A court's service centre wants visitors met at the door, led to the right counter and given answers to common legal questions, so that its clerks can stay at their desks. It needs a wheeled reception robot with a head that turns and nods, a touch screen, and two arms whose hands gesture and can hold out a leaflet.

It works indoors on hard floors, among adults and children who push it, tug its hands and lean on it. No wire or gear may be within reach. The hall has open stairs, and the robot must stop before them. If it dies, one person must be able to push it aside. It parks at an existing charging stand for 24 V batteries, with two contacts, 120 mm above the floor and 40 mm apart.

The maker is a small builder of service machines with two fitters. All tooling together may cost €20,000.

| Target | Value |
|---|---|
| Yearly volume | 120 |
| Parts cost | under €6,000 |
| Height | 1,350 to 1,650 mm |
| Width, depth | at most 700, 630 mm |
| Mass | at most 60 kg |
| Screen | at least 9 inches, read standing |
| Speed | at least 0.6 m/s |
| Emergency stop, level floor | within 0.25 m; all wheel and joint motors lose power; freeing the button starts nothing |
| Ramp | climbs and holds on 1:12 |
| Work per charge | 6 h |
| Held in each hand | 0.2 kg |
| Level push on the face from front, back or side | 50 N, stays standing |
| Hand pushed sideways | 50 N, no damage |
| Hand pulled down | 150 N, no damage |

# The design

**What strangers do to it**

I settle on 1,500 mm of height, which puts the face about 1,390 up. A push of 50 N there is 70 N m at the floor. The arms measure 168 mm from shoulder to elbow and 297 from elbow to knuckles. With both joints at 45°, a 150 N pull on the hand acts 0.42 m from the shoulder and 0.30 m from the elbow: 62 and 44 N m. Work asks far less. A level arm with 0.6 kg in each half and 0.2 kg in the hand needs about 3.4 N m at the shoulder and 1.5 at the elbow. So abuse, not work, decides the joints.

**Rigid castors, sprung drives**

Two driven wheels on one axle let the robot turn on the spot, with a castor in front and one behind. If all were rigid, the driven wheels would hang 205 × 250 / 455 / 12 = 9.4 mm in the air at the foot of a 1:12 ramp. Sprung castors would cure that, but the body would nod at every push. I therefore bolt the castors rigidly and hang both drives on one sprung carrier, pivoted 130 mm ahead of the axle. Its two springs give 2 × 57 N × 190/130 = 167 N at the tyres, and its own weight brings that to about 245 N. The wheels can drop 10.5 mm, and at the ramp's foot about 135 N remains.

Each gearmotor gives 5 N m on an 82.5 mm wheel radius, so 121 N together. My tally by links comes to 51 kg, ballast adds 7 and the leads about 1, so I specify 59 and size the drive for it. The ramp takes 48 N and a start at 1 m/s² another 59. Spring-applied brakes of 0.1 N m act through 30:1: 2 × 3 / 0.0825 = 73 N. From 0.7 m/s 59 kg would stop in 0.20 m, plus the brakes' delay, so the controller holds the speed to 0.6, which gives 0.15. A pull knob on the skirt opens both by a Bowden cable, so a dead robot can be pushed. A child could pull an open knob and let the robot roll down the ramp, so this one has a lock, and only the clerks' key frees it.

The base plate is 8 mm steel, which puts weight low. Behind the rear ladder four steel plates of 290 × 64 × 12 mm lie on it as ballast, 7 kg together, held by four M6 screws. The battery stands low too, 158 mm up: 24 V × 15 Ah / 55 W = 6.5 h.

**A frame that carries, skins that come off**

Load-bearing shells would save a frame, but doors, seams and grilles cut them up, and every repair would open the structure. Two welded ladders of 20 × 2 mm square tube carry everything from the base to the shoulders. Most boards sit on aluminium panels screwed to the posts.

Tooling cost decides the skins. A steel injection mould for a skirt 562 mm across and 386 high would swallow the whole budget. Laid-up glass fibre needs cheap moulds, but too many hours from two fitters. So the large skins are 3 mm ABS, vacuum formed over plugs, and small or undercut pieces are printed in PA12 powder. Most metal parts are laser-cut and bent, or turned.

Forming wants draft, so the skirt is a cone leaning 7°, the hip splits front and back, and the chest deck narrows all the way up. Formed sheet has no bosses. I bond printed brackets inside, located by pegs in blind seats 1 mm deep, so that the outside stays whole.

**Arms that give way**

A rigid shoulder would need 70 N m with the arm straight and level. Through my 2.5:1 spur pair that is 28 N m on a 36 mm gearmotor rated at 3. The elbow servo stalls at 5.9 N m and would see 44. Stronger gears would be heavier and would hurt people more. All four joints get a slip clutch instead: greased bronze rings squeezed by a disc spring. At the shoulder pinion, 0.12 × 2,340 N × 21.4 mm gives 6 N m, or 15 at the arm. The elbow slips at 4.5 to 5 N m. Rated torques are 7 and 3 N m, about twice what work asks. Both clutches share rings, plates, springs and nuts, which helps the cost.

A 50 N side push on the hand puts 23 N m on the shoulder's two 6804 bearings, whose middles lie 32 mm apart: 720 N each of the 2,300 or so they bear. The elbow has its own bearings on both sides of the servo, 42 mm apart, and they see 15 / 0.042 = 360 N. The beam across the shoulders is 3 mm S355.

A small servo turns each wrist through a hollow spindle in two more 6804s. Holding 0.2 kg 50 mm off the axis asks 0.1 N m of its 0.5. Another closes four fingers together against a fixed thumb. Its limit of 0.4 N m leaves about 6 N at the tips, but 20 N at 20 mm from the knuckles, which must be checked against what a child's finger bears.

**Head, screen and senses**

One servo pans the head through 2:1 gears on a shaft in two 6805 bearings; a second tilts it. Two kilograms held 50 mm ahead of the tilt axis ask 1 N m of 1.5. Pan only has to overcome friction and inertia, so I rate it at 2 N m and limit it to 4.

The 10.1 inch touch screen lies 33° from level, its glass between 1,150 and 1,237 mm up, where a standing visitor looks down on it.

A laser scanner looks through a smoked band at the hip, and a depth camera through a slot in the belly. Two floor sensors beside the camera look down 40° and meet the floor 950 mm ahead of the axle, over 700 ahead of the front castor. Stopping at 1 m/s² with 0.1 s of delay takes 0.24 m. Further floor sensors look down from under the hem. Behind, they meet the floor as little as 44 mm beyond the castor, so the controller holds reversing to 0.1 m/s, which stops in 15.

**Leads and order of work**

Leads run up between the ladders and through the bores of the shoulder shafts (11.5 mm) and neck shaft (14 mm), so none shows. The stop button drops a holding relay, which opens two 40 A relays in series and lets the brakes close. Power returns only after a reset button is pressed.

The fitters build upward: chassis, ladders, hip deck, boards, skirt, hip front and chest shell, shoulder beam with neck, chest deck, head, arms. The hip's back goes on after all other plugs are in, then the battery. For service the back unscrews to show the upper boards, and a rear door gives a clear way of 164 × 284 mm to the battery and the lowest board. With leads and release cable unhooked and four foot bolts out, the chassis draws out of the skirt.

**Against the brief**

- Size: met, 1,500 high (1,350 to 1,650), 618 wide over the arms (700), 568 deep over the bumpers (630).
- Mass: to be weighed. 51 by my tally, 7 of ballast and about 1 of leads make 59 kg of 60; any excess must come off frame or skins.
- Volume and tooling: 120 a year suits formed and printed skins; the tooling is not costed, and must be, against €20,000.
- Parts cost: not costed, and to be priced against €6,000 before release. Formed skins, shared clutch pieces and only two servo types serve it.
- Screen: met, 10.1 inches against 9.
- Speed: met, 0.6 m/s, where the motors' 100 rpm would give 0.86.
- Emergency stop: the distance is to be tested. The 0.15 m becomes 0.21 if the brakes take 0.1 s to close, and the motors' own inertia adds to that; above 0.25 the brakes must be stronger. The rest is met: both relays open, and freeing the button starts nothing. The arms have no brakes and sink slowly on their gears.
- Ramp: climbing is met, 107 N with a start against a peak of 291, and so is holding, 48 N against 73. Dry rubber gives the grip this takes, 107 / 245 = 0.44. Crossing the foot is to be tested, because the lightly loaded tyres may slip there under braking; if they do, the carrier needs longer, softer springs.
- Work per charge: to be tested. Six hours at the estimated 55 W take 330 of the battery's 360 W h. A pack aged by 9% falls short, so it must be larger.
- Held load: met by the arm joints, 0.2 kg at about half their ratings or less. The grip is to be tested: 4 N from the fingers need a friction of 0.25, or else rubber tips.
- Stairs: the distances suffice; sensing is to be tested.
- Pushing it when dead: the release knob opens the brakes for whoever has its key, but the gears' drag must still be measured.
- Charging stand: the places are met, contact heads 20 mm across, 119 up and 39 apart. Its voltage, current and polarity must be asked of the buyer.
- Wires and gears out of reach: covers and collars enclose them, but any gap where a child's test finger touches one must be narrowed.
- Push on the face: to be tested. The tyres' springs carry 245 N, so at 51 kg, without ballast, the body would start to lean at (500 - 245) × 0.205 / 1.39 = 38 N. For a sudden push at 51 kg I estimate 54 to 57 N from front, back and side, but only 50 slightly off forward, which leaves no margin. The ballast lies 112 mm behind the axle and draws the centre of mass 7 × 112 / 59 = 13 back. The rear castor touches 220 behind the axle, so a push from the front starts to lean the body at (579 × 0.207 - 245 × 0.220) / 1.39 = 47 N. The ballast lies at least 98 mm inside every edge over which the robot could fall. That adds 69 × 0.098 / 1.39 = 5 N or more in every direction, so the weakest rises to about 55. A robot of only 45 kg would fall at about 48 or less, so the fitters weigh each one, and none goes out under 58 kg or over 60. If the test fails, the brief leaves room for castors and hem 30 mm further out, but the driven wheels would then hang 235 × 280 / 515 / 12 = 10.6 mm at the ramp's foot, so their carrier must drop further too.
- Hand pushed sideways: to be tested. I estimate 340 MPa at the end of a slot in the shoulder beam, against 355; if it yields, it needs a doubling plate there.
- Hand pulled down: to be tested. With the hand above the shoulder the clutch there can't help, and I estimate 510 N on an elbow bearing that holds 590; if it suffers, a larger one must go in. The shoulder gearbox, rated at 3 N m, takes 6 before slipping, which its maker must confirm.

Two more points: the bumper serves only up to 0.1 m/s, and the 3 mm by which it stands out from the hem must grow to the 15 that such a stop takes. The controller slows the robot first, by scanner and camera, and the frame blinds the scanner straight behind, which two rear rangers cover. If scanner or camera falls silent, the controller keeps the robot to 0.1 m/s.

design.py (build123d, millimetres) builds the pieces and their assembly, and ends with product, the parts list, where each made piece names the folder of its shop programs. Its other words: bodies: what moves as one, the first standing still; joins: how the copies of a body hold; joints: a tree, each at 0 in the pose drawn; stops: copies that meet at the end of a range; couples: gears, screws, belts and cables; rolls: how it runs on the floor; springs: their two ends; cables: drawn only; order: each copy with the way it comes from, and how far; show: about six seconds of the product at work; along: threaded on before the wire is fixed; yearly: how many are made in a year; spec: the ratings, loads, sizes and flows of such a product; drives: what moves each axis; tools: tool points with their payload. Part 1 of 6:

FILE: design.py
"""Reception service robot: two driven wheels, a pan and tilt head, and two arms with shoulder, elbow, wrist and fingers."""

import functools
import math
from bisect import bisect
from collections import defaultdict
from contextlib import contextmanager
from itertools import accumulate

from build123d import *


X, Y, Z = Vector(1, 0, 0), Vector(0, 1, 0), Vector(0, 0, 1)  # the robot faces -Y, and its left arm is at +X
SIDES = {"Left": 1, "Right": -1}
CLEAR = {2: 2.4, 2.5: 2.9, 3: 3.4, 4: 4.5, 5: 5.5, 6: 6.6}  # clearance holes
INSERT = {3: 4, 4: 6}  # lengths of the heat-set inserts

# ---------------------------------------------------------------- axes
TRACK, WHEEL_D = 400, 165
AXLE_Z = WHEEL_D / 2
SHOULDER_Z = 1100
ELBOW = Vector(268, -5, 932)  # left arm; the right one is its mirror image
FOREARM_LEAN = 6  # the wrist axis runs inward by this angle
KNUCKLE = Vector(1, 0, -297)  # from the elbow, along the wrist axis
NECK_Y, TILT_Z = 15, 1322

# ---------------------------------------------------------------- outer shapes
# A row is (height, x from, x to, front, back, fullness in front, fullness behind)
RIM_Z, HEM_Z, SKIRT_TOP, BAND_Z, HIP_Z = 35, 98, 484, 505, 522
RIM_R, HEM_R, SKIRT_R, TRIM_R, BAND_R = 236, 281, 234, 233, 231
TORSO = [
    (500, -235, 235, -236, 236, 2, 2),
    (HIP_Z, -231, 231, -231, 231, 2, 2),
    (550, -225, 225, -223, 223, 2, 2),
    (614, -205, 205, -197, 196, 2.05, 2.05),
    (678, -182, 182, -167, 163, 2.15, 2.15),
    (742, -157, 157, -137, 131, 2.3, 2.3),
    (776, -146, 146, -126, 118, 2.4, 2.4),
    (806, -143, 143, -123, 112, 2.45, 2.45),
    (840, -145, 145, -125, 109, 2.5, 2.5),
    (902, -155, 155, -139, 111, 2.6, 2.6),
    (966, -170, 170, -163, 114, 2.8, 2.8),
    (1030, -185, 185, -192, 117, 3.1, 3),
    (1084, -194, 194, -213, 120, 3.4, 3.2),
    (1118, -197, 197, -219, 122, 3.5, 3.2),
    (1140, -199, 199, -222, 123, 3.5, 3.2),
]
CHEST_DECK = [
    (1060, -200, 200, -215, 125, 3.5, 3.2),
    (1084, -199, 199, -213, 124, 3.5, 3.2),
    (1106, -198, 198, -211, 123, 3.5, 3.2),
    (1124, -197, 197, -208, 122, 3.5, 3.2),
    (1150, -195, 195, -192, 119, 3.8, 3.2),
    (1195, -193, 193, -122, 112, 4.8, 3.2),
    (1232, -188, 188, -65, 99, 4.8, 3.2),
    (1250, -177, 177, -38, 85, 4.4, 3.2),
    (1258, -160, 160, -22, 72, 4, 3.2),
    (1260, -135, 135, -10, 56, 3.6, 3.2),
]
HEAD = [  # about the neck's axis
    (1271, -48, 48, -46, 36, 2.2, 2.2),
    (1275, -69, 69, -52, 54, 2.3, 2.3),
    (1284, -87, 87, -62, 70, 2.4, 2.4),
    (1296, -100, 100, -77, 82, 2.5, 2.5),
    (1304, -106, 106, -88, 88, 2.5, 2.5),
    (1316, -110, 110, -96, 95, 2.5, 2.5),
    (1335, -114, 114, -98, 100, 2.6, 2.5),
    (1385, -121, 121, -100, 102, 2.6, 2.5),
    (1428, -125, 125, -97, 99, 2.6, 2.6),
    (1442, -127, 127, -93, 96, 2.6, 2.7),
    (1449, -124, 124, -88, 92, 2.6, 2.7),
    (1452, -116, 116, -80, 86, 2.6, 2.7),
]
# Shoulder trim, visor and crown run from front to back: (y, x from, x to, top, bottom, fullness above and below), counted down from TRIM_Z or BROW_Z
TRIM_Z, BROW_Z, FACE_Y = 1200, 1415, -35
SHOULDER_TRIM = [
    (-188, 161, 173, 64, 82, 2.2, 2.2),
    (-183, 154, 183, 52, 95, 2.4, 2.4),
    (-166, 149, 193, 35, 103, 2.7, 2.5),
    (-116, 144, 201, 1, 100, 3, 2.6),
    (-70, 141, 204, -31, 92, 3.2, 2.6),
    (-38, 139, 205, -52, 84, 3.2, 2.6),
    (0, 138, 205, -65, 78, 3.2, 2.6),
    (40, 138, 203, -64, 78, 3.2, 2.6),
    (70, 140, 197, -50, 76, 3, 2.6),
    (92, 145, 187, -20, 70, 2.6, 2.5),
    (101, 155, 173, 14, 50, 2.2, 2.2),
]
# Where the trim runs out on the deck, it ends in a land of about 1: (y, z) along its lower edge, (x, y) along its upper edge
TRIM_HEM = [(-135, 1101), (-111, 1109.5), (-80, 1120.5), (-41, 1132), (-10, 1138.5), (24, 1139.5), (57, 1136), (78, 1129.5), (86, 1126)]
TRIM_LIP = [(152.5, -140), (153.5, -109), (151.5, -81), (149.5, -45), (152, -24), (153.5, -16), (151.5, 0), (151.5, 24), (151, 45), (150, 60)]
VISOR = [
    (-105, -16, 16, 8, 36, 2.2, 2.2),
    (-103, -46, 46, -16, 66, 2.5, 2.8),
    (-98, -74, 74, -40, 86, 3, 3.6),
    (-91, -92, 92, -55, 91, 3.4, 3.8),
    (-81, -101, 101, -67, 92, 3.6, 3.8),
    (-63, -103, 103, -78, 93, 3.6, 3.8),
    (FACE_Y, -105, 105, -85, 94, 3.6, 3.8),
    (-25, -106, 106, -86, 95, 3.6, 3.8),
]
CROWN = [
    (-45, -106, 106, -85, 70, 3.6, 3.4),
    (-10, -103, 103, -83, 70, 3.5, 3.4),
    (25, -97, 97, -78, 64, 3.3, 3.3),
    (55, -85, 85, -66, 52, 3.1, 3.1),
    (74, -65, 65, -48, 36, 2.8, 2.8),
    (81, -36, 36, -24, 14, 2.4, 2.4),
]
CAP = [
    (1046, 228, 268, -20, 20, 2.4, 2.4),
    (1050, 217, 279, -32, 32, 2.6, 2.6),
    (1060, 212, 289, -42, 42, 2.8, 2.8),
    (1078, 211, 300, -50, 50, 3, 3),
    (1102, 211, 304, -53, 53, 3, 3),
    (1132, 211, 304, -51, 51, 3, 3),
    (1152, 211, 299, -45, 45, 2.9, 2.9),
    (1164, 213, 285, -36, 36, 2.7, 2.7),
    (1172, 219, 265, -23, 23, 2.4, 2.4),
    (1174, 230, 250, -9, 9, 2.2, 2.2),
]
UPPER_ARM = [
    (955, 229, 304, -30, 30, 2.3, 2.3),
    (975, 227, 303, -31, 31, 2.3, 2.3),
    (1015, 222, 299, -33, 33, 2.3, 2.3),
    (1055, 220, 291, -32, 32, 2.3, 2.3),
    (1095, 220, 284, -30, 30, 2.3, 2.3),
]
ELBOW_RING = [
    (943, 237, 301, -30, 25, 2.2, 2.2),
    (962, 232, 303, -30, 28, 2.3, 2.3),
    (984, 227, 303, -30, 30, 2.3, 2.3),
]
FOREARM = [  # about the elbow's y
    (685, 226, 272, -18, 18, 2.2, 2.2),
    (700, 225, 283, -23, 23, 2.3, 2.3),
    (718, 225, 288, -26, 26, 2.4, 2.4),
    (768, 227, 293, -28, 28, 2.6, 2.6),
    (806, 229, 297, -29, 30, 2.8, 2.8),
    (860, 230, 305, -30, 34, 3, 3),
    (900, 231, 309, -29, 35, 3, 3),
    (925, 231, 310, -28, 35, 3, 3),
]
PALM = [  # about the wrist axis, heights from the elbow
    (-304, -9, 14, -34, 34, 4, 4),
    (-290, -14, 16, -36, 36, 4, 4),
    (-270, -16, 17, -34, 34, 3.6, 3.6),
    (-252, -17, 17, -27, 27, 2.9, 2.9),
    (-236, -18, 18, -20, 20, 2.2, 2.2),
    (-215, -19, 19, -19, 19, 2, 2),
    (-162, -19, 19, -19, 19, 2, 2),
]
THUMB = [  # likewise
    (-313, -17, -11, -52, -45, 2.4, 2.4),
    (-308, -20, -7, -55, -41, 2.8, 2.8),
    (-288, -18, -3, -55, -38, 3, 3),
    (-268, -16, 1, -50, -28, 3, 3),
    (-250, -15, 4, -40, -14, 3, 3),
    (-240, -12, 4, -27, -8, 2.6, 2.6),
    (-236, -8, 2, -16, -8, 2.4, 2.4),
]
FINGERS = {"Index finger": (72, -9), "Middle finger": (74, -3), "Ring finger": (68, 1), "Little finger": (58, 5)}  # knuckle to tip, and curl at rest; from front to back
FINGER_W, FINGER_PITCH, FINGER_EYE, FINGER_ROOM = 14, 15, 14, 8  # the palm ends so far above the knuckles' axis
SHELL, COVER, SEAM, BOND = 3, 2.5, 0.6, 0.1  # walls of the body shells and of the limbs' covers; gaps at a seam and in a bond
ARM_CUT = [(220, 966), (320, 979)]  # where the upper arm ends on the black ring
FOREARM_TOP = [(220, 882), (240, 899), (320, 917)]
CROOK = [(4, -16), (0, -23), (-1.3, -23), (-9, -37.5), (-15, -37.5), (-35, -61)]  # (y, z) from the elbow: the forearm's front is bevelled, so that the shut crook is an open V that lifts a finger out
FOREARM_FACET = Plane((239, -26, 830), Z, (-1, -1, 0))  # a flat runs down its inner front edge
FOREARM_END = [(220, 783), (250, 728), (272, 697)]  # it runs out to a point over the back of the hand
CUFF_LAND, CUFF_RELIEF = 17, {-1: 27, 1: 38}  # so far along that slant the inner edge of the cuff is cut back to a land of about 1, by a round of that diameter in front and behind
RING_HEM = [(-35, 949), (30, 942)]  # (y, z): the black ring ends in a land of about 1 where it meets the ball
BALL = (35, 29)  # half axes of the elbow ball, along and across its axis
BALL_FOOT = (31, 11, 30)  # its sides run on down into the forearm: half widths, and length from the axis
COLLAR_D, COLLAR_X = 55, (200, 210.5)
DECK_HOLE, SHAFT_NOTCH = 94, 38
NECK_BALL, NECK_FOOT, NECK_WAIST, NECK_TOP = 68, (41.5, 1258.5), 1276, 1302
CHIN_NOTCH = [(43, 1266), (56, 1285), (0, 1292)]  # foot, corner and crown of its outline
SCREEN, SCREEN_LEAN, SCREEN_FOOT = (262, 160), 33, (0, -182, 1150)
LCD = (230, 146, 7)
CHEST_CAMERA_Z, MICROPHONE_Z, MICROPHONE_PITCH = 1130, 1117, 7
RANGER_Z, PRESENCE_Z, STOP_BUTTON_Z = 985, 908, 1170
GRILLE = dict(z=790, rows=9, across=12, pitch=9, rise=9, d=3.5)
SIDE_GRILLE = dict(z=601, rows=7, across=11, pitch=8, rise=7.5, d=3, x=119, short=1)  # the first and the last row are short, which rounds its corners
SLOT, SLOT_Z = (142, 26), 680
HATCH, HATCH_CORNER, HATCH_Z = (150, 150), 16, 620
DOOR, DOOR_WAY, DOOR_Z = (200, 304), (164, 284), 297  # the door to battery, base controller and the drives' plugs, and the clear way through its frame
BEZEL_W, BEZEL_H = 6, 3  # the raised rim round the screen
EAR_D, EAR_T, EAR_Z = 58, 3, 1358
GUARD_WALL, GUARD_Z = 4, 32  # the round guard of the front castor
FLOOR_SENSOR_Z, FLOOR_SENSOR_TURN = 70, 35
BUMPER_R, BUMPER_Z, BUMPER_ARC = 284, (86, 97.5), 176  # a touch strip for the last 0.1 m/s: scanner, depth camera and rangers slow the robot to that 0.5 m before anything


def waist_seam(x):
    return 866 + 43 * math.sin(math.pi * x / 340) ** 2


BACK_SEAM_Z, BACK_SEAM_Y, SIDE_SEAM_X = 985, 100, 157  # behind, the seam rises, so that the hip's back uncovers the rear panel's boards


def back_seam(y):
    return BACK_SEAM_Z - (BACK_SEAM_Z - waist_seam(SIDE_SEAM_X)) * math.cos(math.pi / 2 * min(y / BACK_SEAM_Y, 1)) ** 2


DECK_SIDE_X, DECK_SIDE_Z, SEAM_CORNER = 185, 1118, 5  # the deck's seam runs level over the shoulders, and round the back


def deck_seam(x):
    return DECK_SIDE_Z - 34 + 34 * (abs(x) / DECK_SIDE_X) ** 3.8


# ---------------------------------------------------------------- chassis, all
PLATE_Z, PLATE_T, PLATE_R = RIM_Z + SHELL, 8, 228
PLATE_TOP = PLATE_Z + PLATE_T
BRACKET_T = 4
WHEEL_W, WHEEL_WEB, WHEEL_PCD = 40, 8, 42
MOTOR_X, MOTOR_SQUARE, MOTOR_PCD, MOTOR_OFFSET = 170, 80, 94, 15  # face of the 80 mm gearmotor; its shaft lies under its middle
MOTOR_L, MOTOR_SHAFT, MOTOR_SHAFT_L, BRAKE_D, BRAKE_L = 120, 15, 40, 56, 25  # the tyre's middle lies 10 from the shaft's end, where the gearhead bears 450 N
MOTOR_Z = AXLE_Z + MOTOR_OFFSET
LEVER_X, LEVER_R, LEVER_T = MOTOR_X - MOTOR_L - BRAKE_L, 46, 3  # the brakes' release levers face each other, so that one Bowden cable draws both together
LEVER_EYE = Vector(0, 0, MOTOR_Z) + (Y + Z).normalized() * LEVER_R
HUB_X, HUB_D, HUB_L = MOTOR_X + 8, 28, 32.5
WHEEL_SEAT = (TRACK - WHEEL_WEB) / 2 - HUB_X
HUB = dict(outside=[(HUB_D, 0, WHEEL_SEAT - 8), (56, WHEEL_SEAT - 8, WHEEL_SEAT), (HUB_D, WHEEL_SEAT, HUB_L)], inside=[(MOTOR_SHAFT, 0, HUB_L)])
WHEEL_KEY, SHAFT_KEY = (5, 25, 3), (5, 12, 3)  # DIN 6885: width, length, depth in the shaft; the tight P9 seats are drawn at the nominal width
WHEEL_KEY_AT, HUB_WASHER_T = 24, 2
# The body stands on two rigid castors, which touch 205 or more from the axle whichever way they trail
CASTORS = {"front": -220, "rear": 235}
CASTOR_H, CASTOR_HOLES, CASTOR_TRAIL, CASTOR_D, CASTOR_W, CASTOR_GAUGE, CASTOR_ROOM = 70, 48, 15, 50, 18, 28, 98
CASTOR_FEET = [(x, y) for x in (-75, 75) for y in (36, 66)]  # from the swivel toward the middle
ROLLERS = [(x, y) for x in (-150, 150) for y in (-150, 150)]  # they catch a push between wheel and castor
ROLLER_GAP, ROLLER_SPACER, ROLLER_STUD, ROLLER_R = 5, 10, 16, 9.5
RIM_SCREWS = [(x, y) for x in (-108, 108) for y in (-182, 182)] + [(0, -110), (0, 0)]
BALLAST, BALLAST_Y, BALLAST_COUNT = (290, 64, 12), 112, 4  # a stack on the base plate, between the rear ladder and the rear castor's bridge
BALLAST_SCREWS = [(x, y) for x in (-110, 110) for y in (95, 129)]
# Both drives ride on one sprung carrier, which presses the tyres down with 245 N and whose cross tube keeps the body from swaying. It can drop 10.5; the foot of a 1:12 ramp takes 9.4 and leaves 135 N
PIVOT = Vector(0, -130, 72)
ARM_T, ARM_NOSE, CROSS_TUBE_Y = 5, 17, -100
PIVOT_BUSH, PIVOT_PLAY, PIVOT_HOLE = dict(bore=8, outside=12, length=8, flange=16, rim=2), 0.2, 6.2
LUG_X, LUG_W = MOTOR_X - PIVOT_BUSH["rim"] - PIVOT_PLAY, 36
LUG_FEET = [(146, PIVOT.Y + y) for y in (-9, 9)]
PIVOT_SHOULDER, STOP_SHOULDER = 10, 70  # ISO 7379
SPRING_X, SPRING_Y, SEAT_Z, SEAT_W, SEAT_TAB, STOP_SPACER = 148, 60, 66, 30, 20, 4
SPRING_CAP = dict(outside=[(16, -38, 0), (24, 0, 3)], inside=[(8.2, -38, 3)])
STOP_HEAD = PLATE_TOP + STOP_SPACER + STOP_SHOULDER
SPRING_FOOT, SPRING_TOP = SEAT_Z + BRACKET_T, STOP_HEAD - SPRING_CAP["outside"][1][2]
WHEEL_SPRING = dict(wire=2, outer=22, active_coils=7.5, free_length=68, fitted_length=SPRING_TOP - SPRING_FOOT)
SWING = (-4.6, 2.6)  # the seats land on the stop spacers, and on the ends of the spring caps
BATTERY, BATTERY_Y, STRAP_T, PAD_T = (184, 104, 80), 100, 2, 3
STRAP_W, STRAP_LIP, STRAP_SCREW = 60, 36, BATTERY[0] / 2 + 24
STRAP_SCREWS = [(STRAP_SCREW, y) for y in (-16, 16)]
TRAY_Z, TRAY_T, TRAY_W, TRAY_ENDS, TRAY_SCREW_X = 155, 3, BATTERY[1] + 2 * PAD_T + 6, (-73, 230), 36
CLINCH_HOLE = 6.4
CONTACT_Z, CONTACT_TURN, CONTACT_HOLE = 119, 4, 8.2
DOCK_RECEIVER_TURN, REAR_RANGER_TURN, RELEASE_TURN, RELEASE_Z = 15, 27, 40, 420
CONTACT = dict(outside=[(8, -9, 0), (20, 0, 3)], inside=[])

# ---------------------------------------------------------------- frame and electronics, all
POST, POST_WALL, POST_X, POST_Y, BEAM_Z = 20, 2, 70, 55, 1050
TIE_W, TIE_T, FOOT_BOLT_X, HIP_BOLT_X, TOP_BOLT_X = 36, 5, 35, 130, 18
DECK_T = 4
DECK_TOP = SKIRT_TOP - SHELL
SKIRT_MOUTH_R, HIP_SCREW_R, HIP_BRACKETS, HIP_SHELL_SCREW_Z = 200, 210, range(0, 360, 60), 532
SCANNER_Y, SCANNER_PCD = -155, 56
DRIVER_AT, DRIVER_HOLES = (72, 128), (88, 40)
PANEL_Y, PANEL_T, PANEL_SCREWS, PANEL_PILOT = POST_Y + POST / 2, 4, (520, 750, 980), 3.8
STANDOFF, BOARD_T, BOARD_INSET = 8, 1.6, 5
BOARDS = {"Base controller": (150, 80, 385), "Power board": (150, 110, 600), "Host computer": (120, 80, 775), "Motion controller": (110, 80, 930)}  # width, height, middle
PANEL_BOARDS = {name: sizes for name, sizes in BOARDS.items() if name != "Base controller"}  # that one stands on the rear posts, under the hip deck
SOCKETS = {  # x, and the edge that the mouth faces: lower (-1), upper (1), or none (0: it faces the hatch)
    "Power board": {"dock": (58, -1), "battery": (40, -1), "left brake": (24, -1), "left wheel": (12, -1), "shoulders": (-4, -1), "servo converter": (-20, -1), "right wheel": (-36, -1), "right brake": (-47, -1),
                    "host converter": (28, 1), "brake release": (8, 1), "stop button": (-9, 1), "signals": (-45, 1), "charger": (64, 0), "main switch": (46, 0), "reset button": (10, 0)},
    "Base controller": {"left wheel": (56, 1), "left far floor sensor": (41, 1), "host": (28, 1), "ranger": (14, 1), "presence sensor": (0, 1), "power board": (-21, 1), "right far floor sensor": (-41, 1), "right wheel": (-56, 1),
                        "battery": (0, -1), "front bumper": (36, -1), "rear bumper": (-36, -1),
                        **{f"{side.lower()} {name}": (s * x, -1) for side, s in SIDES.items() for name, x in (("dock receiver", 11.5), ("rear ranger", 24.5), ("rear floor sensor", 46.5), ("front floor sensor", 58))}},
    "Host computer": {"supply": (-38, -1), "depth camera": (-19, -1), "scanner": (0, -1), "sound": (19, -1), "base": (38, -1),
                      "head": (-42.5, 1), "face video": (-25.5, 1), "screen": (-8.5, 1), "chest camera": (8.5, 1), "screen video": (25.5, 1), "motion": (42.5, 1)},
    "Motion controller": {"shoulders": (-30, -1), "servos": (-12, -1), "tilt": (6, -1), "pan": (25, -1), "host": (38, -1), "left motor": (10, 1), "right motor": (-10, 1),
                          "left arm": (26, 1), "right arm": (-26, 1), "left encoder": (39, 1), "right encoder": (-39, 1)},
}
UPRIGHT_ROW = 32  # the sockets that face the hatch lie so far above their board's middle
MODULES = {"Servo converter": (110, 60, 580), "Host converter": (110, 60, 670), "Amplifier": (70, 50, 900)}
REAR_WAYS, FRONT_WAYS, WAY = (522, 680, 872, 985), (530, 625, 720, 855), (104, 22)  # 55 lie between the host's sockets and the next way, for a USB plug of 30 and its lead's bend
FAN, FAN_HOLES = (80, 25), 71.5
POD_DEPTH, POD_FLOOR = 24, 9
DEPTH_CAMERA_Y, DEPTH_CAMERA_HOLES = -124, 50
SEAM_SCREWS = [(620, 9), (860, 16)]  # height, and angle behind the side seam
PEG_HOLE, PEG_DEEP, PEG_PLAY, PEG_TAPER = 3, 1, 0.25, 18  # what is bonded in a shell has two short pegs in blind seats, jig-drilled from inside, so that the skin stays whole
DRILL_POINT = 0.3  # of its diameter

# ---------------------------------------------------------------- shoulders, neck and arms, all
BEAM_T, BEAM_X, BEAM_BEND = 3, 150, 6
EARS = [(x, y) for x in (-128, 128) for y in (-80, 50)]
GEAR_MODULE, BACKLASH = 1, 0.12  # all gears run greased
SHOULDER_TEETH, PAN_TEETH, FINGER_TEETH = (28, 70), (28, 56), (20, 18)  # pinion, wheel
PAN_SPREAD = 0.15  # the pan's gears stand so much further apart, as only screws locate the servo and its pinion
SHOULDER_MOTOR_Y, PAN_SERVO_X = -GEAR_MODULE * sum(SHOULDER_TEETH) / 2, GEAR_MODULE * sum(PAN_TEETH) / 2 + PAN_SPREAD
SHOULDER_RANGE, STOP_R, STOP_AT, STOP_PAST, STOP_PIN = (-30, 110), 29, 45, 5, (5, 24)
BEARINGS = {"6704": (20, 27, 4), "6801": (12, 21, 5), "6804": (20, 32, 7), "6805": (25, 37, 7), "F623": (3, 10, 4), "F688": (8, 16, 4)}
HOUSING_L, SPACER_T = 39, 2
GRIP, TIGHT, SLIP = 0.02, 0.01, 0.04  # interference of a bearing in an N7 seat, and on a k5 shaft; play where retaining compound holds it
SHOULDER_HOUSING = dict(outside=[(36, 0, BEAM_T), (52, BEAM_T, HOUSING_L)], inside=[(32 - GRIP, 0, 7), (28, 7, HOUSING_L - 7), (32 - GRIP, HOUSING_L - 7, HOUSING_L)])
NECK_HOUSING = dict(outside=[(41, 0, BEAM_T), (56, BEAM_T, HOUSING_L)], inside=[(37 - GRIP, 0, 7), (33, 7, HOUSING_L - 7), (37 - GRIP, HOUSING_L - 7, HOUSING_L)])
SHOULDER_PCD, NECK_PCD, ARM_PCD, YOKE_PCD = 43, 48, 25, 28
SPAR_T, FORK_T, YOKE_T, HEAD_BRACKET_T, FACE_T = 3, 2, 3, 3, 2
SPAR_X, SPAR_PILOT = ELBOW.X - 17 - SPAR_T, 16
PLUG_WAY = 11.5  # a servo's plug of 10 x 4 passes this bore
# Shaft lengths count from the face of the bearing that lies next to the gear
SHOULDER_SHAFT = dict(outside=[(20 + TIGHT, -50, 20), (34, 20, SPAR_X - BEAM_X), (SPAR_PILOT - 0.05, SPAR_X - BEAM_X, SPAR_X - BEAM_X + SPAR_T)], inside=[(PLUG_WAY, -50, SPAR_X - BEAM_X + SPAR_T)], groove=(19, -HOUSING_L - SPACER_T - 1.3, -HOUSING_L - SPACER_T))
SPACER = dict(outside=[(23.5, 0, SPACER_T)], inside=[(20.1, 0, SPACER_T)], lead=0.1)
SHOULDER_WHEEL = dict(outside=[(23.5, 0, 10), (72, 10, 20)], inside=[(20 + TIGHT, 0, 20)])
# Each shoulder's pinion and each elbow's fork is driven through a slip clutch: greased bronze on steel, squeezed on a hub by a disc spring. The nut sets the torque, and threadlocker holds it
CLUTCH_M, CLUTCH_FLATS, CLUTCH_SEAT, THREAD_LEAD = 14, 12, 16, 0.7  # the hub's stud, M14 x 1 - 6g, whose flats drive the pressure plate; the bore of what slips
FRICTION_D, FRICTION_T, FRICTION_COLLAR = 25, 1, 1.8
FRICTION_RING = dict(outside=[(CLUTCH_SEAT - SLIP, -FRICTION_COLLAR, 0), (FRICTION_D, 0, FRICTION_T)], inside=[(CLUTCH_M, -FRICTION_COLLAR, FRICTION_T)], lead=0.3)
PRESSURE_D, PRESSURE_T, CUT_PLAY = 29, 1.5, 0.2
DISC_SPRING = dict(outside=28, inside=14.2, t=1.5, free=2.15, fitted=1.8)  # DIN 2093 A 28
CLUTCH_NUT = (17, 2.5)  # across flats, and high
SHOULDER_PINION_X, SHOULDER_KEY_AT, PAN_KEY_AT = BEAM_X + 4, 12, -9
STEADY_GAP, STEADY_T, STEADY_SCREW = 28, 4, 24  # the plate that carries the pinion's outer bearing
PINION_FLANGE, PINION_W, PINION_JOURNAL, PINION_HUB_L = 7, 8, BEAM_X + STEADY_GAP - SHOULDER_PINION_X, 29.5
PINION_FACE = PINION_FLANGE + FRICTION_T + PINION_W
SHOULDER_PINION = dict(outside=[(30, 0, PINION_W)], inside=[(CLUTCH_SEAT, 0, PINION_W)])
PINION_HUB = dict(outside=[(FRICTION_D, 0, PINION_FLANGE), (CLUTCH_M - SLIP, PINION_FLANGE, PINION_JOURNAL, THREAD_LEAD), (BEARINGS["6801"][0] - SLIP, PINION_JOURNAL, PINION_HUB_L)],
                  inside=[(6, 0, PINION_HUB_L)], flats=PINION_FACE + FRICTION_T / 2, thread=(PINION_FACE + FRICTION_T + PRESSURE_T, PINION_JOURNAL))  # the bore is then broached to the flatted shaft of the motor
BRIDGE_Z, YOKE_Z = 1187, 1266
BRIDGE_FEET = [(x, y) for x in (-90, 90) for y in (-10, 35)]
NECK_SHAFT = dict(outside=[(25 + TIGHT, -22, HOUSING_L), (28.5, HOUSING_L, HOUSING_L + 2), (38, HOUSING_L + 2, YOKE_Z - BRIDGE_Z)], inside=[(14, -22, YOKE_Z - BRIDGE_Z)], groove=(23.9, -18.3, -17))
PAN_WHEEL = dict(outside=[(28.5, 0, 7), (58, 7, 17)], inside=[(25 + TIGHT, 0, 17)])
PAN_PINION = dict(outside=[(20, 0, 5.5), (30, 5.5, 15.5)], inside=[(6, 0, 15.5)])
PAN_RANGE, PAN_PIN, PAN_PIN_DEEP, PAN_STOP_R, PAN_FINGER_Z = 60, (4, 16), 7, 23.5, HOUSING_L + 6.5  # a pin in the shaft meets one of two in the housing
PAN_STOP_TURN = PAN_RANGE + STOP_PAST + math.degrees(math.asin(PAN_PIN[0] / PAN_STOP_R))
PAN_STOPS = [Vector(0, PAN_STOP_R, HOUSING_L).rotate(Axis.Z, s * PAN_STOP_TURN) for s in (-1, 1)]
PAN_FINGER = Vector(0, NECK_SHAFT["outside"][2][0] / 2, PAN_FINGER_Z)
# Servos: width, thickness, length before and behind the axis, horn diameter, thickness and bolt circle, thread
SERVO = dict(w=25, t=34, nose=12, tail=34, horn=20, horn_t=5, pcd=14, m=2.5)
SMALL_SERVO = dict(w=20, t=26, nose=9.5, tail=24.5, horn=16, horn_t=3, pcd=12, m=2)
SERVO_HOLES = [(x, y) for x in (16, 30) for y in (-9.5, 9.5)]
SMALL_SERVO_HOLES = (-4, 19)
SERVO_SPLINE = dict(teeth=25, d=5.9, root=5.4, low=0.3, high=4.5)  # the 25T output under the horn, from the servo's face
FORK_IN, FORK_DEEP, FORK_BEND, CHEEK_SCREW = 22, 34, 3, 25
TILT_FORK = dict(wide=22, idler="F623", screws=[(-13, 0), (13, 0)])
ELBOW_FORK = dict(wide=24, idler="F688", screws=[(x, y) for x in (-15, 15) for y in (-5.5, 5.5)], clutch=True)
ELBOW_HUB_ENDS = (0.2, 14.4)  # from the servo's face; the hub takes the horn's place
ELBOW_HUB = dict(outside=[(SERVO["horn"] - SLIP, ELBOW_HUB_ENDS[0], SERVO["horn_t"]), (CLUTCH_M - SLIP, SERVO["horn_t"], ELBOW_HUB_ENDS[1], THREAD_LEAD)],
                 inside=[(SERVO_SPLINE["root"], *ELBOW_HUB_ENDS)], flats=SERVO["horn_t"], thread=(SERVO["horn_t"] + FORK_T + FRICTION_T + PRESSURE_T, ELBOW_HUB_ENDS[1]))  # the bore is then broached to the spline
ELBOW_PLATE_T, ELBOW_PLATE_D = 3, 40  # it holds a bearing round the elbow's hub
ELBOW_RANGE, ELBOW_STOP_R, ELBOW_STOP_PIN, ELBOW_STOP_HOLE, ELBOW_STOP_WAY = (0, 90), 18.5, (3, 50), 3.1, 3.8  # a pin through both legs of the fork runs in a notch of that plate's rim; at the bent end it also meets an ear of the spar, so that both legs share the load
ELBOW_PIN_D = BEARINGS["F688"][0]
ELBOW_PIN = dict(outside=[(ELBOW_PIN_D + 0.03, -SPAR_T + 0.2, 0), (10.5, 0, 1), (ELBOW_PIN_D - GRIP, 1, 4.9)], inside=[(5.2, -SPAR_T + 0.2, 4.9)], lead=0.2)  # from the spar's inner face
SERVO_FACE = FORK_IN - SERVO["horn_t"]
SPAR_Y, SPAR_Z, SPAR_EDGE = (-24, 19), (950, 1120), 274  # outside of the channel
ARM_SCREWS, BOSS_WAY, CAP_SCREW, CAP_SCREW_Y = [(264, 1000), (264, 1060)], 10.6, (255, 1146), 24
WRIST_FACE, WRIST_SEATS, PALM_SCREW = -94, (-158, -120), -172  # along the wrist axis; the outer faces of both bearings
WRIST_RANGE, WRIST_LUG = 80, 3.4  # a lug each on tray and palm stops a hand that is twisted, before the fingers' lead goes taut
SPINDLE_AT = WRIST_FACE - SMALL_SERVO["horn_t"]
SPINDLE_COLLAR, SPINDLE_CLIP, SPINDLE_L = SPINDLE_AT - WRIST_SEATS[0], SPINDLE_AT - WRIST_SEATS[1] - SPACER_T, 93
SPINDLE_SEAT = SPINDLE_COLLAR - BEARINGS["6804"][2] - 1  # the lower bearing is pressed on from here to the collar; the rest slips through the upper one, where retaining compound holds it
SPINDLE = dict(outside=[(20 - SLIP, 0, SPINDLE_SEAT), (20 + TIGHT, SPINDLE_SEAT, SPINDLE_COLLAR), (23.5, SPINDLE_COLLAR, SPINDLE_COLLAR + 3.8), (20, SPINDLE_COLLAR + 3.8, SPINDLE_L)], inside=[], groove=(19, SPINDLE_CLIP - 1.3, SPINDLE_CLIP))
SPINDLE_BORE, SPINDLE_FLOOR, SPINDLE_EYE = 16.5, 2.5, 5
TRAY_Y, FOREARM_SCREWS = (10, 14), [(5, -58), (27, -122), (27, -144)]
# The forearm's tray carries the whole moment of the elbow's stops: a wall and a gusset stand in front of its plate, and two ribs behind it
TRAY_FRONT, TRAY_BACK, TRAY_RIB_X, TRAY_RAMP = -11, 22, (10.5, 16.5), 14
TRAY_GUSSET, TRAY_SWELL, TRAY_SWELL_RAMP = -66, 21, 20  # the gusset ends above the wrist's servo; the wall swells to that x round the upper bearing's way in
FINGER_SERVO = KNUCKLE + Z * (GEAR_MODULE * sum(FINGER_TEETH) / 2)
KNUCKLE_D, KNUCKLE_FLAT, FINGER_GEAR_W, FINGER_HUB = 6, 2.25, 6, 3.5
KNUCKLE_SHAFT = dict(outside=[(KNUCKLE_D, -34, 34)], inside=[])
FINGER_PINION = dict(outside=[(16, 0, FINGER_HUB), (22, FINGER_HUB, FINGER_HUB + FINGER_GEAR_W)], inside=[(4, 0, FINGER_HUB + FINGER_GEAR_W)])
KNUCKLE_WHEEL_W, KNUCKLE_CASE = 5, (24.4, 8, 1.2)  # the case that shuts the wheel in: across, wide, and its side walls
KNUCKLE_WHEEL = dict(outside=[(20, 0, KNUCKLE_WHEEL_W)], inside=[(2 * KNUCKLE_FLAT, 0, KNUCKLE_WHEEL_W)])  # the bore is then broached to the flatted shaft
SLEEVE_SCREW_Y = 27
LONG_STANDOFF = 25
BUSHES, LEAD_WAY_Y = {"yoke": 14, "head": 16, "wrist": 12}, 43  # holes in metal that cables pass; their bushes are split, and go in after the plugs have passed
DISPLAY_Y, DISPLAY_Z, DISPLAY_HOLES, FACE_CAMERA_Z, FACE_CAMERA_HOLES = FACE_Y - LONG_STANDOFF, 1398, (90, 64), 1463, 24
# The face display's leads are threaded up the neck by their small ends, the video lead first: a slim micro HDMI plug (type D), and JST PH housings of four and two ways
DISPLAY_PLUGS = {"face video": (14, 10.5, 6.5), "face display": (0, 9.8, 4.5), "face supply": (-12, 5.8, 4.5)}  # x of the socket, width and thickness of the plug; the largest is 12.4 across its corners
DISPLAY_PLUG_Z, DISPLAY_SOCKET = 12, 5
HEAD_SCREWS, HEAD_WASHER, FACE_SCREWS = (1377, 1393), 0.8, [(-8, 1375), (8, 1375)]
VISOR_SCREWS = [(x, z) for x in (-95, 95) for z in (1380, 1438)]
HEAD_DRAFT, NECK_OPENING, NECK_OPENING_Y = 2, 118, 4


# ---------------------------------------------------------------- shaping helpers
def blend(rows):
    """A smooth run through the rows that never overshoots them: the row at any distance along it, and its length."""
    steps = [math.hypot(b[0] - a[0], max(abs(v - u) for u, v in zip(a[1:5], b[1:5]))) for a, b in zip(rows, rows[1:])]
    rates = [[(v - u) / h for u, v in zip(a, b)] for a, b, h in zip(rows, rows[1:], steps)]
    slopes = [rates[0], *([2 * p * q / (p + q) if p * q > 0 else 0 for p, q in zip(a, b)] for a, b in zip(rates, rates[1:])), rates[-1]]
    run = [0, *accumulate(steps)]

    def row(s):
        k = min(max(bisect(run, s) - 1, 0), len(steps) - 1)
        t, h = (s - run[k]) / steps[k], steps[k]
        return [(1 + 2 * t) * (1 - t) ** 2 * a + t * (1 - t) ** 2 * h * p + t * t * (3 - 2 * t) * b + t * t * (t - 1) * h * q for a, b, p, q in zip(rows[k], rows[k + 1], slopes[k], slopes[k + 1])]

    return row, run[-1]


def on_row(row, turn, mid=None):
    """The point of a row's outline at that angle; mid is the y of its widest line, if that isn't its middle."""
    z, x0, x1, y0, y1, front, back = row
    mid = (y0 + y1) / 2 if mid is None else mid
    c, s = math.cos(turn), math.sin(turn)
    n, deep = (front, mid - y0) if s < 0 else (back, y1 - mid)
    r = (abs(c) ** n + abs(s) ** n) ** (-1 / n)
    return Vector((x0 + x1) / 2 + (x1 - x0) / 2 * r * c, mid + deep * r * s, z)


def height_on(rows, z):
    """How far along the rows that height lies."""
    row, length = blend(rows)
    low, high = 0, length
    for _ in range(30):
        low, high = ((low + high) / 2, high) if row((low + high) / 2)[0] < z else (low, (low + high) / 2)
    return low


def on_skin(row, s, turn, mid):
    """A point of the surface, and the way out of it."""
    normal = (on_row(row(s), turn + 0.02, mid) - on_row(row(s), turn - 0.02, mid)).cross(on_row(row(s + 1), turn, mid) - on_row(row(s - 1), turn, mid))
    return on_row(row(s), turn, mid), normal.normalized()


@functools.cache
def lofted(rows, wall, span, count, points, patches, mid):
    row, length = blend(rows)
    start, end = (height_on(rows, z) for z in span) if span else (0, length)
    wires, part = [], points // patches
    for i in range(count):
        s = start + (end - start) * i / (count - 1)
        ring = [p - out * wall for p, out in (on_skin(row, s, 2 * math.pi * k / points + 1, mid) for k in range(points))]
        if i in (0, count - 1):
            ring = [Vector(p.X, p.Y, row(s)[0] + (-wall if i else wall)) for p in ring]
        ways = [(8 * (ring[(k + 1) % points] - ring[k - 1]) - (ring[(k + 2) % points] - ring[k - 2])) / 12 for k in range(points)] * 2
        wires.append(Wire([Edge.make_spline((ring * 2)[k:k + part + 1], [ways[k], ways[k + part]], parameters=list(range(part + 1)), scale=False) for k in range(0, points, part)]))
    return Solid.make_loft(wires)


def skin(rows, wall=0, span=None, count=18, points=30, patches=3, mid=None):
    """A smooth solid through the rows, between the heights of span; with wall, the room inside it."""
    return lofted(tuple(rows), wall, span, count, points, patches, mid)


def hip_skin(wall=0):
    return skin(TORSO, wall, (500, 1008), 21, 42, 6, 0)


def chest_skin(wall=0):
    return skin(TORSO, wall, (835, 1140), 14, 42, 6, 0)


def deck_skin(wall=0):
    return skin(CHEST_DECK, wall, None, 28, 54, 6, 0)


def head_skin(wall=0):
    return skin(HEAD, wall, None, 32, 36, 4, FACE_Y)


def on_torso(z, turn, rows=TORSO):
    """The plane that touches the torso at that height and angle; its z points out, and its x lies level."""
    point, out = on_skin(blend(rows)[0], height_on(rows, z), turn, 0)
    return Plane(point, Z.cross(out), out)


def turn_at(z, x, side, rows=TORSO):
    """The angle at which the torso has that x, in front (-1) or behind (1)."""
    row, low, high = blend(rows)[0](height_on(rows, z)), 0, math.pi
    for _ in range(30):
        low, high = ((low + high) / 2, high) if on_row(row, (low + high) / 2, 0).X > x else (low, (low + high) / 2)
    return side * low


def in_front(x, z, rows=TORSO):
    return on_torso(z, turn_at(z, x, -1, rows), rows)


def behind(x, z, rows=TORSO):
    return on_torso(z, turn_at(z, x, 1, rows), rows)


def sunk(plane, depth):
    return plane.origin - plane.z_dir * depth


def local(place, *point):
    return Plane(place).from_local_coords(point)


def facing(at, way, x=None):
    return Plane(origin=at, x_dir=x, z_dir=way).location


def ring_of(pcd, count=4, start=45):
    return [(pcd / 2 * math.cos(a), pcd / 2 * math.sin(a)) for a in (math.radians(start + 360 * k / count) for k in range(count))]


def corners(w, h):
    return [(x * w / 2, y * h / 2) for x in (-1, 1) for y in (-1, 1)]


def block(x0, x1, y0, y1, z0, z1):
    return Solid.make_box(x1 - x0, y1 - y0, z1 - z0, Plane((x0, y0, z0)))


def rod(d, at, way, length):
    return Solid.make_cylinder(d / 2, length, Plane(at, z_dir=way))


def cut(*solids):
    add(list(solids), mode=Mode.SUBTRACT)


def keep(solid):
    add(solid, mode=Mode.INTERSECT)


def drill(d, points, way, depth):
    cut(*(rod(d, p, way, depth) for p in points))


def prism(points, plane, start, end, radius=0):
    """An outline on a plane, from start to end along its normal, with its corners rounded."""
    with BuildSketch(plane.offset(start)) as outline:
        Polygon(*points, align=None)
        if radius:
            fillet(outline.vertices(), radius)
    return Solid.extrude(outline.sketch.face(), plane.z_dir * (end - start))


def tile(w, h, radius, plane, start, end):
    return prism([(-w / 2, -h / 2), (w / 2, -h / 2), (w / 2, h / 2), (-w / 2, h / 2)], plane, start, end, radius)


def spun(points, radii=None, angle=360):
    """A section (radius, height) revolved about Z; radii rounds the corners of those numbers."""
    with BuildSketch(Plane.XZ) as section:
        Polygon(*points, align=None)
        for k, radius in (radii or {}).items():
            fillet(section.vertices().sort_by_distance(points[k])[0], radius)
    return Solid.revolve(section.sketch.face(), angle, Axis.Z)


def over(seam, lift=0, back=300):
    """All that lies more than lift above a seam, from the front to that y."""
    low, high = ([(x, seam(x) + up) for x in range(-240, 241, 15)] for up in (lift, lift + 300))
    with BuildSketch(Plane.XZ.offset(-back)) as band:
        with BuildLine():
            Spline(low)
            Spline(high)
            Line(low[0], high[0])
            Line(low[-1], high[-1])
        make_face()
    return Solid.extrude(band.sketch.face(), -Y * (300 + back))


def over_back(lift=0):
    """All that lies more than lift above the seam of the back."""
    with BuildSketch(Plane.YZ.offset(-250)) as band:
        with BuildLine():
            rise = Spline([(y, back_seam(y + lift) + lift) for y in range(0, BACK_SEAM_Y + 1, 5)])
            Polyline(rise @ 1, (300, BACK_SEAM_Z + lift), (300, 1300), (0, 1300), rise @ 0)
        make_face()
    return Solid.extrude(band.sketch.face(), X * 500)


def folded(line, t, start, end, plane=Plane.XZ, radius=None):
    """Sheet bent square along a middle line; the inside radius is one thickness unless given."""
    line, radius = [Vector(p) for p in line], radius or t
    ways = [(b - a).normalized() for a, b in zip(line, line[1:])]
    lefts = [Z.cross(w) for w in (ways[0], *(a + b for a, b in zip(ways, ways[1:])), ways[-1])]
    faces = {s: [p + n * (s * t / 2) for p, n in zip(line, lefts)] for s in (1, -1)}
    with BuildSketch(plane.offset(start)) as section:
        Polygon(*faces[1], *faces[-1][::-1], align=None)
        for k in range(1, len(line) - 1):
            for s in (1, -1):
                fillet(section.vertices().sort_by_distance(faces[s][k])[0], radius if s * ways[k - 1].cross(ways[k]).Z > 0 else radius + t)
    return Solid.extrude(section.sketch.face(), plane.z_dir * (end - start))


def hat(foot, wall, low, high, t):
    """The middle line of a bridge that stands on low, and whose underside is at high."""
    return [(-foot, low + t / 2), (-wall, low + t / 2), (-wall, high + t / 2), (wall, high + t / 2), (wall, low + t / 2), (foot, low + t / 2)]


LEAD = 0.4


def stepped(steps, out, lead=LEAD):
    """The outline (radius, height) of diameters (d, from, to), with a lead-in on each edge; out is 1 for a shaft, -1 for a bore. A fourth size is the larger lead-in of a thread."""
    points = []
    for k, (d, low, high, *larger) in enumerate(steps):
        r, end = d / 2, max([lead, *larger])
        rise = out * (r - steps[k - 1][0] / 2) if k else r
        points += [(r - out * lead, low)] * (rise > lead) + [(r, low + lead * (rise > 0))]
        points += [(r, high - end), (r - out * end, high)] if k == len(steps) - 1 or out * (d - steps[k + 1][0]) > 0 else [(r, high)]
    return points

def outlines(sizes):
    return [stepped(sizes[side], out, sizes.get("lead", LEAD)) for side, out in (("outside", 1), ("inside", -1))]


def turned(sizes):
    """Adds a turned body, with its circlip groove or its clutch's flats."""
    outside, inside = outlines(sizes)
    add(spun(outside + (inside[::-1] or [(0, outside[-1][1]), (0, outside[0][1])])))
    if "groove" in sizes:
        d, low, high = sizes["groove"]
        cut(spun([(d / 2, low), (d, low), (d, high), (d / 2, high)]))
    if "flats" in sizes:
        cut(*(block(-CLUTCH_M, CLUTCH_M, CLUTCH_FLATS / 2, CLUTCH_M, sizes["flats"], outside[-1][1]).rotate(Axis.Z, turn) for turn in (0, 180)))


def toothed(teeth, low, high, backlash=BACKLASH):
    """An involute spur gear about Z with a tooth on +X."""
    pitch = GEAR_MODULE * teeth / 2
    base, root, tip = pitch * math.cos(math.radians(20)), pitch - 1.25 * GEAR_MODULE, pitch + GEAR_MODULE
    roll = lambda r: math.tan(math.acos(base / r)) - math.acos(base / r)
    half = lambda r: (math.pi * GEAR_MODULE / 2 - backlash) / (2 * pitch) + roll(pitch) - roll(max(r, base))
    at = lambda r, k, side: Vector(r, 0, low).rotate(Axis.Z, 360 * k / teeth + side * math.degrees(half(r)))
    foot, edges = max(root, base), []
    for k in range(teeth):
        for side in (-1, 1):
            edges.append(Edge.make_three_point_arc(at(foot, k, side), at((foot + tip) / 2, k, side), at(tip, k, side)))
            if foot > root:
                edges.append(Edge.make_line(at(root, k, side), at(foot, k, side)))
        edges += [Edge.make_line(at(tip, k, -1), at(tip, k, 1)), Edge.make_line(at(root, k, 1), at(root, k + 1, -1))]
    return Solid.extrude(Face(Wire(edges)), Z * (high - low))


def geared(sizes, teeth):
    """Adds a gear with its hub and its bore."""
    (hub, start, end), (_, low, high) = sizes["outside"]
    add(toothed(teeth, low, high))
    add(spun([(0, start), *stepped([(hub, start, end + 1)], 1), (0, end + 1)]))
    cut(spun([(0, start), *stepped(sizes["inside"], -1), (0, sizes["inside"][-1][2])]))


def keyway(d, key, low, high):
    """The broached slot in a hub."""
    return block(0, d / 2 + key[0] - key[2] + 0.2, -key[0] / 2, key[0] / 2, low, high)


def keyseat(d, key, at):
    """The milled slot in a shaft, on +X."""
    with BuildSketch(Plane((d / 2 - key[2], 0, at), Z, X)) as slot:
        SlotOverall(key[1], key[0])
    return Solid.extrude(slot.sketch.face(), X * key[0])


def panel_seat(plane, hole, pad):
    """Flat faces on both sides of a shell, and the hole, for a part that a nut holds."""
    add(rod(pad + 4, sunk(plane, 2), -plane.z_dir, 3))
    cut(rod(pad, sunk(plane, 1), plane.z_dir, 6), rod(hole, sunk(plane, 10), plane.z_dir, 12))


def screw_boss(at, way, length, m, seat=None):
    """The holes of a boss that starts at a joint face: for an insert, or with seat, for a screw whose head is sunk."""
    if seat:
        cut(rod(CLEAR[m], at, way, length), rod(2 * m + 0.6, at + way * seat, way, length))
    else:
        cut(rod(m + 1, at, way, INSERT[m] + 3))


def pegs(seats, hole=PEG_HOLE, under=SHELL - 0.8):
    """Adds tapered pegs that seat in a shell's holes from inside, and end so far under its skin."""
    r, root, taper = hole / 2 - PEG_PLAY, -SHELL - 1.5, (SHELL - under) * math.tan(math.radians(PEG_TAPER))
    add([spun([(0, root), (r, root), (r, -SHELL), (r - taper, -under), (0, -under)]).moved(seat.location) for seat in seats])


def peg_seats(seats):
    """Cuts the pegs' blind seats in the inside of a shell."""
    r, floor = PEG_HOLE / 2, PEG_DEEP - SHELL
    cut(*(spun([(0, -SHELL - 1), (r, -SHELL - 1), (r, floor), (0, floor + DRILL_POINT * PEG_HOLE)]).moved(seat.location) for seat in seats))


def inward(seats, s=1):
    """The way from which pegs enter those seats."""
    return flip(s, -sum((seat.z_dir for seat in seats), Vector()).normalized())


def both_sides(seats):
    """Seats on the left, and their mirror images."""
    return [Plane(flip(s, seat.origin), z_dir=flip(s, seat.z_dir)) for s in SIDES.values() for seat in seats]


def flip(s, point):
    return Vector(s * Vector(point).X, Vector(point).Y, Vector(point).Z)


def mirrored(part):
    with BuildPart() as piece:
        mirror(part, about=Plane.YZ)
    return piece.part


# ---------------------------------------------------------------- bought circlip DIN 471 20 x 1.2
CLIP20_T = 1.2  # ring thickness
CLIP20_LUG = 4  # height of the lugs, across the ring
CLIP20_B = 2.6  # ring's width opposite the gap
CLIP20_HOLE = 2  # plier holes
CLIP20_WIDE = 4  # width of a lug, along the ring
CLIP20_GROOVE = 19  # groove diameter
CLIP20_GAP = 3.6  # gap between the lugs, fitted


def make_clip20_ring():
    inner = CLIP20_GROOVE / 2  # it sits on the groove's floor
    across = CLIP20_GAP / 2 + CLIP20_WIDE / 2  # from the middle to a plier hole
    with BuildPart() as ring:
        with BuildSketch() as flat:
            with Locations((0, 0.2 * CLIP20_B)):
                Circle(inner + 0.8 * CLIP20_B)  # off centre: the ring thins towards its lugs
            with Locations((-across, -0.6 * inner), (across, -0.6 * inner)):
                Rectangle(CLIP20_WIDE, inner + CLIP20_LUG, align=(Align.CENTER, Align.MAX))
            Circle(inner + CLIP20_LUG, mode=Mode.INTERSECT)
            Circle(inner, mode=Mode.SUBTRACT)
            Rectangle(CLIP20_GAP, inner + 2 * CLIP20_LUG, align=(Align.CENTER, Align.MAX), mode=Mode.SUBTRACT)
            fillet(flat.vertices(), 0.15 * CLIP20_B)
            down = math.sqrt((inner + CLIP20_LUG - CLIP20_HOLE) ** 2 - across**2)
            with Locations((-across, -down), (across, -down)):
                Circle(CLIP20_HOLE / 2, mode=Mode.SUBTRACT)  # for the pliers
        extrude(amount=CLIP20_T)
    return ring.part


# ---------------------------------------------------------------- bought circlip DIN 471 25 x 1.2
CLIP25_T = 1.2  # ring thickness
CLIP25_LUG = 4.4  # height of the lugs, across the ring
CLIP25_B = 3  # ring's width opposite the gap
CLIP25_HOLE = 2  # plier holes
CLIP25_WIDE = 4  # width of a lug, along the ring
CLIP25_GROOVE = 23.9  # groove diameter
CLIP25_GAP = 4.2  # gap between the lugs, fitted


def make_clip25_ring():
    inner = CLIP25_GROOVE / 2  # it sits on the groove's floor
    across = CLIP25_GAP / 2 + CLIP25_WIDE / 2  # from the middle to a plier hole
    with BuildPart() as ring:
        with BuildSketch() as flat:
            with Locations((0, 0.2 * CLIP25_B)):
                Circle(inner + 0.8 * CLIP25_B)  # off centre: the ring thins towards its lugs
            with Locations((-across, -0.6 * inner), (across, -0.6 * inner)):
                Rectangle(CLIP25_WIDE, inner + CLIP25_LUG, align=(Align.CENTER, Align.MAX))
            Circle(inner + CLIP25_LUG, mode=Mode.INTERSECT)
            Circle(inner, mode=Mode.SUBTRACT)
            Rectangle(CLIP25_GAP, inner + 2 * CLIP25_LUG, align=(Align.CENTER, Align.MAX), mode=Mode.SUBTRACT)
            fillet(flat.vertices(), 0.15 * CLIP25_B)
            down = math.sqrt((inner + CLIP25_LUG - CLIP25_HOLE) ** 2 - across**2)
            with Locations((-across, -down), (across, -down)):
                Circle(CLIP25_HOLE / 2, mode=Mode.SUBTRACT)  # for the pliers
        extrude(amount=CLIP25_T)
    return ring.part


# ---------------------------------------------------------------- bought stop button
STOP_BUTTON_D = 22  # threaded body in the hole
STOP_BUTTON_COLLAR = 29.5  # collar diameter
STOP_BUTTON_COLLAR_H = 11  # collar height
STOP_BUTTON_HEAD = 40  # mushroom head diameter
STOP_BUTTON_HEAD_H = 19  # head height
STOP_BUTTON_RISE = 39  # head's top above the panel, without a key
STOP_BUTTON_TRAVEL = 5  # travel to the latch
STOP_BUTTON_KEY_D = 0  # lock barrel in the head, 0 for twist release
STOP_BUTTON_PANEL = 2  # panel thickness that it is drawn for
STOP_BUTTON_MAX_PANEL = 5  # thickest panel
STOP_BUTTON_NUT = 29  # fixing ring diameter
STOP_BUTTON_NUT_H = 6  # fixing ring height
STOP_BUTTON_DEEP = 47  # depth behind the panel's front, without solder tabs
STOP_BUTTON_BLOCK_W = 10  # width of one contact block
STOP_BUTTON_BLOCK_L = 38  # length of the contact blocks
STOP_BUTTON_BLOCKS = 2  # contact blocks side by side
STOP_BUTTON_SCREW = 5.5  # head of a terminal screw, turned from behind (0: solder tabs)
STOP_BUTTON_TERM_W = 0  # solder tab's width (0: screw terminals)
STOP_BUTTON_TERM_T = 0  # solder tab's thickness
STOP_BUTTON_TERM_L = 0  # solder tab's length


def make_stop_button_body():
    with BuildPart() as body:
        Cylinder(STOP_BUTTON_COLLAR / 2, STOP_BUTTON_COLLAR_H, align=(Align.CENTER, Align.CENTER, Align.MIN))
        fillet(body.edges().group_by(Axis.Z)[-1], 1.2)
        Cylinder(STOP_BUTTON_D / 2, STOP_BUTTON_MAX_PANEL + STOP_BUTTON_NUT_H + 2, rotation=(180, 0, 0), align=(Align.CENTER, Align.CENTER, Align.MIN))
        with Locations((0, 0, STOP_BUTTON_COLLAR_H)):
            Cylinder(0.41 * STOP_BUTTON_D + 0.15, 2 * STOP_BUTTON_TRAVEL + 2, mode=Mode.SUBTRACT)  # the head's stem slides here
    return body.part


def make_stop_button_head():
    with BuildPart() as head:
        with Locations((0, 0, STOP_BUTTON_RISE - STOP_BUTTON_HEAD_H / 2)):
            Cylinder(STOP_BUTTON_HEAD / 2, STOP_BUTTON_HEAD_H)
        fillet(head.edges().group_by(Axis.Z)[-1], 0.5 * STOP_BUTTON_HEAD_H)
        fillet(head.edges().group_by(Axis.Z)[0], 1.5)
        with Locations((0, 0, STOP_BUTTON_COLLAR_H - 0.8)):
            Cylinder(0.41 * STOP_BUTTON_D, STOP_BUTTON_RISE - STOP_BUTTON_COLLAR_H - 2, align=(Align.CENTER, Align.CENTER, Align.MIN))
        if STOP_BUTTON_KEY_D:
            with Locations((0, 0, STOP_BUTTON_RISE - 1)):
                Cylinder(STOP_BUTTON_KEY_D / 2, 5, align=(Align.CENTER, Align.CENTER, Align.MIN))
            with Locations((0, 0, STOP_BUTTON_RISE + 4)):
                Box(2, 0.55 * STOP_BUTTON_KEY_D, 6, mode=Mode.SUBTRACT)  # keyway
        else:
            with BuildSketch(Plane.XY.offset(STOP_BUTTON_RISE)):  # arrows that show the way to turn
                for a in (0, 120, 240):
                    SlotArc(CenterArc((0, 0), 0.19 * STOP_BUTTON_HEAD, a, 60), 0.035 * STOP_BUTTON_HEAD)
                    with Locations(Location((0.19 * STOP_BUTTON_HEAD * math.cos(math.radians(a)), 0.19 * STOP_BUTTON_HEAD * math.sin(math.radians(a)), 0), (0, 0, a + 30))):
                        RegularPolygon(0.07 * STOP_BUTTON_HEAD, 3)
            extrude(amount=-0.7, mode=Mode.SUBTRACT)
    return head.part


def make_stop_button_nut():
    with BuildPart() as nut:
        with Locations((0, 0, -STOP_BUTTON_PANEL - STOP_BUTTON_NUT_H / 2)):
            Cylinder(STOP_BUTTON_NUT / 2, STOP_BUTTON_NUT_H)
            with PolarLocations(STOP_BUTTON_NUT / 2, 12):
                Cylinder(0.05 * STOP_BUTTON_NUT, STOP_BUTTON_NUT_H, mode=Mode.SUBTRACT)
            Cylinder(STOP_BUTTON_D / 2, STOP_BUTTON_NUT_H, mode=Mode.SUBTRACT)
    return nut.part
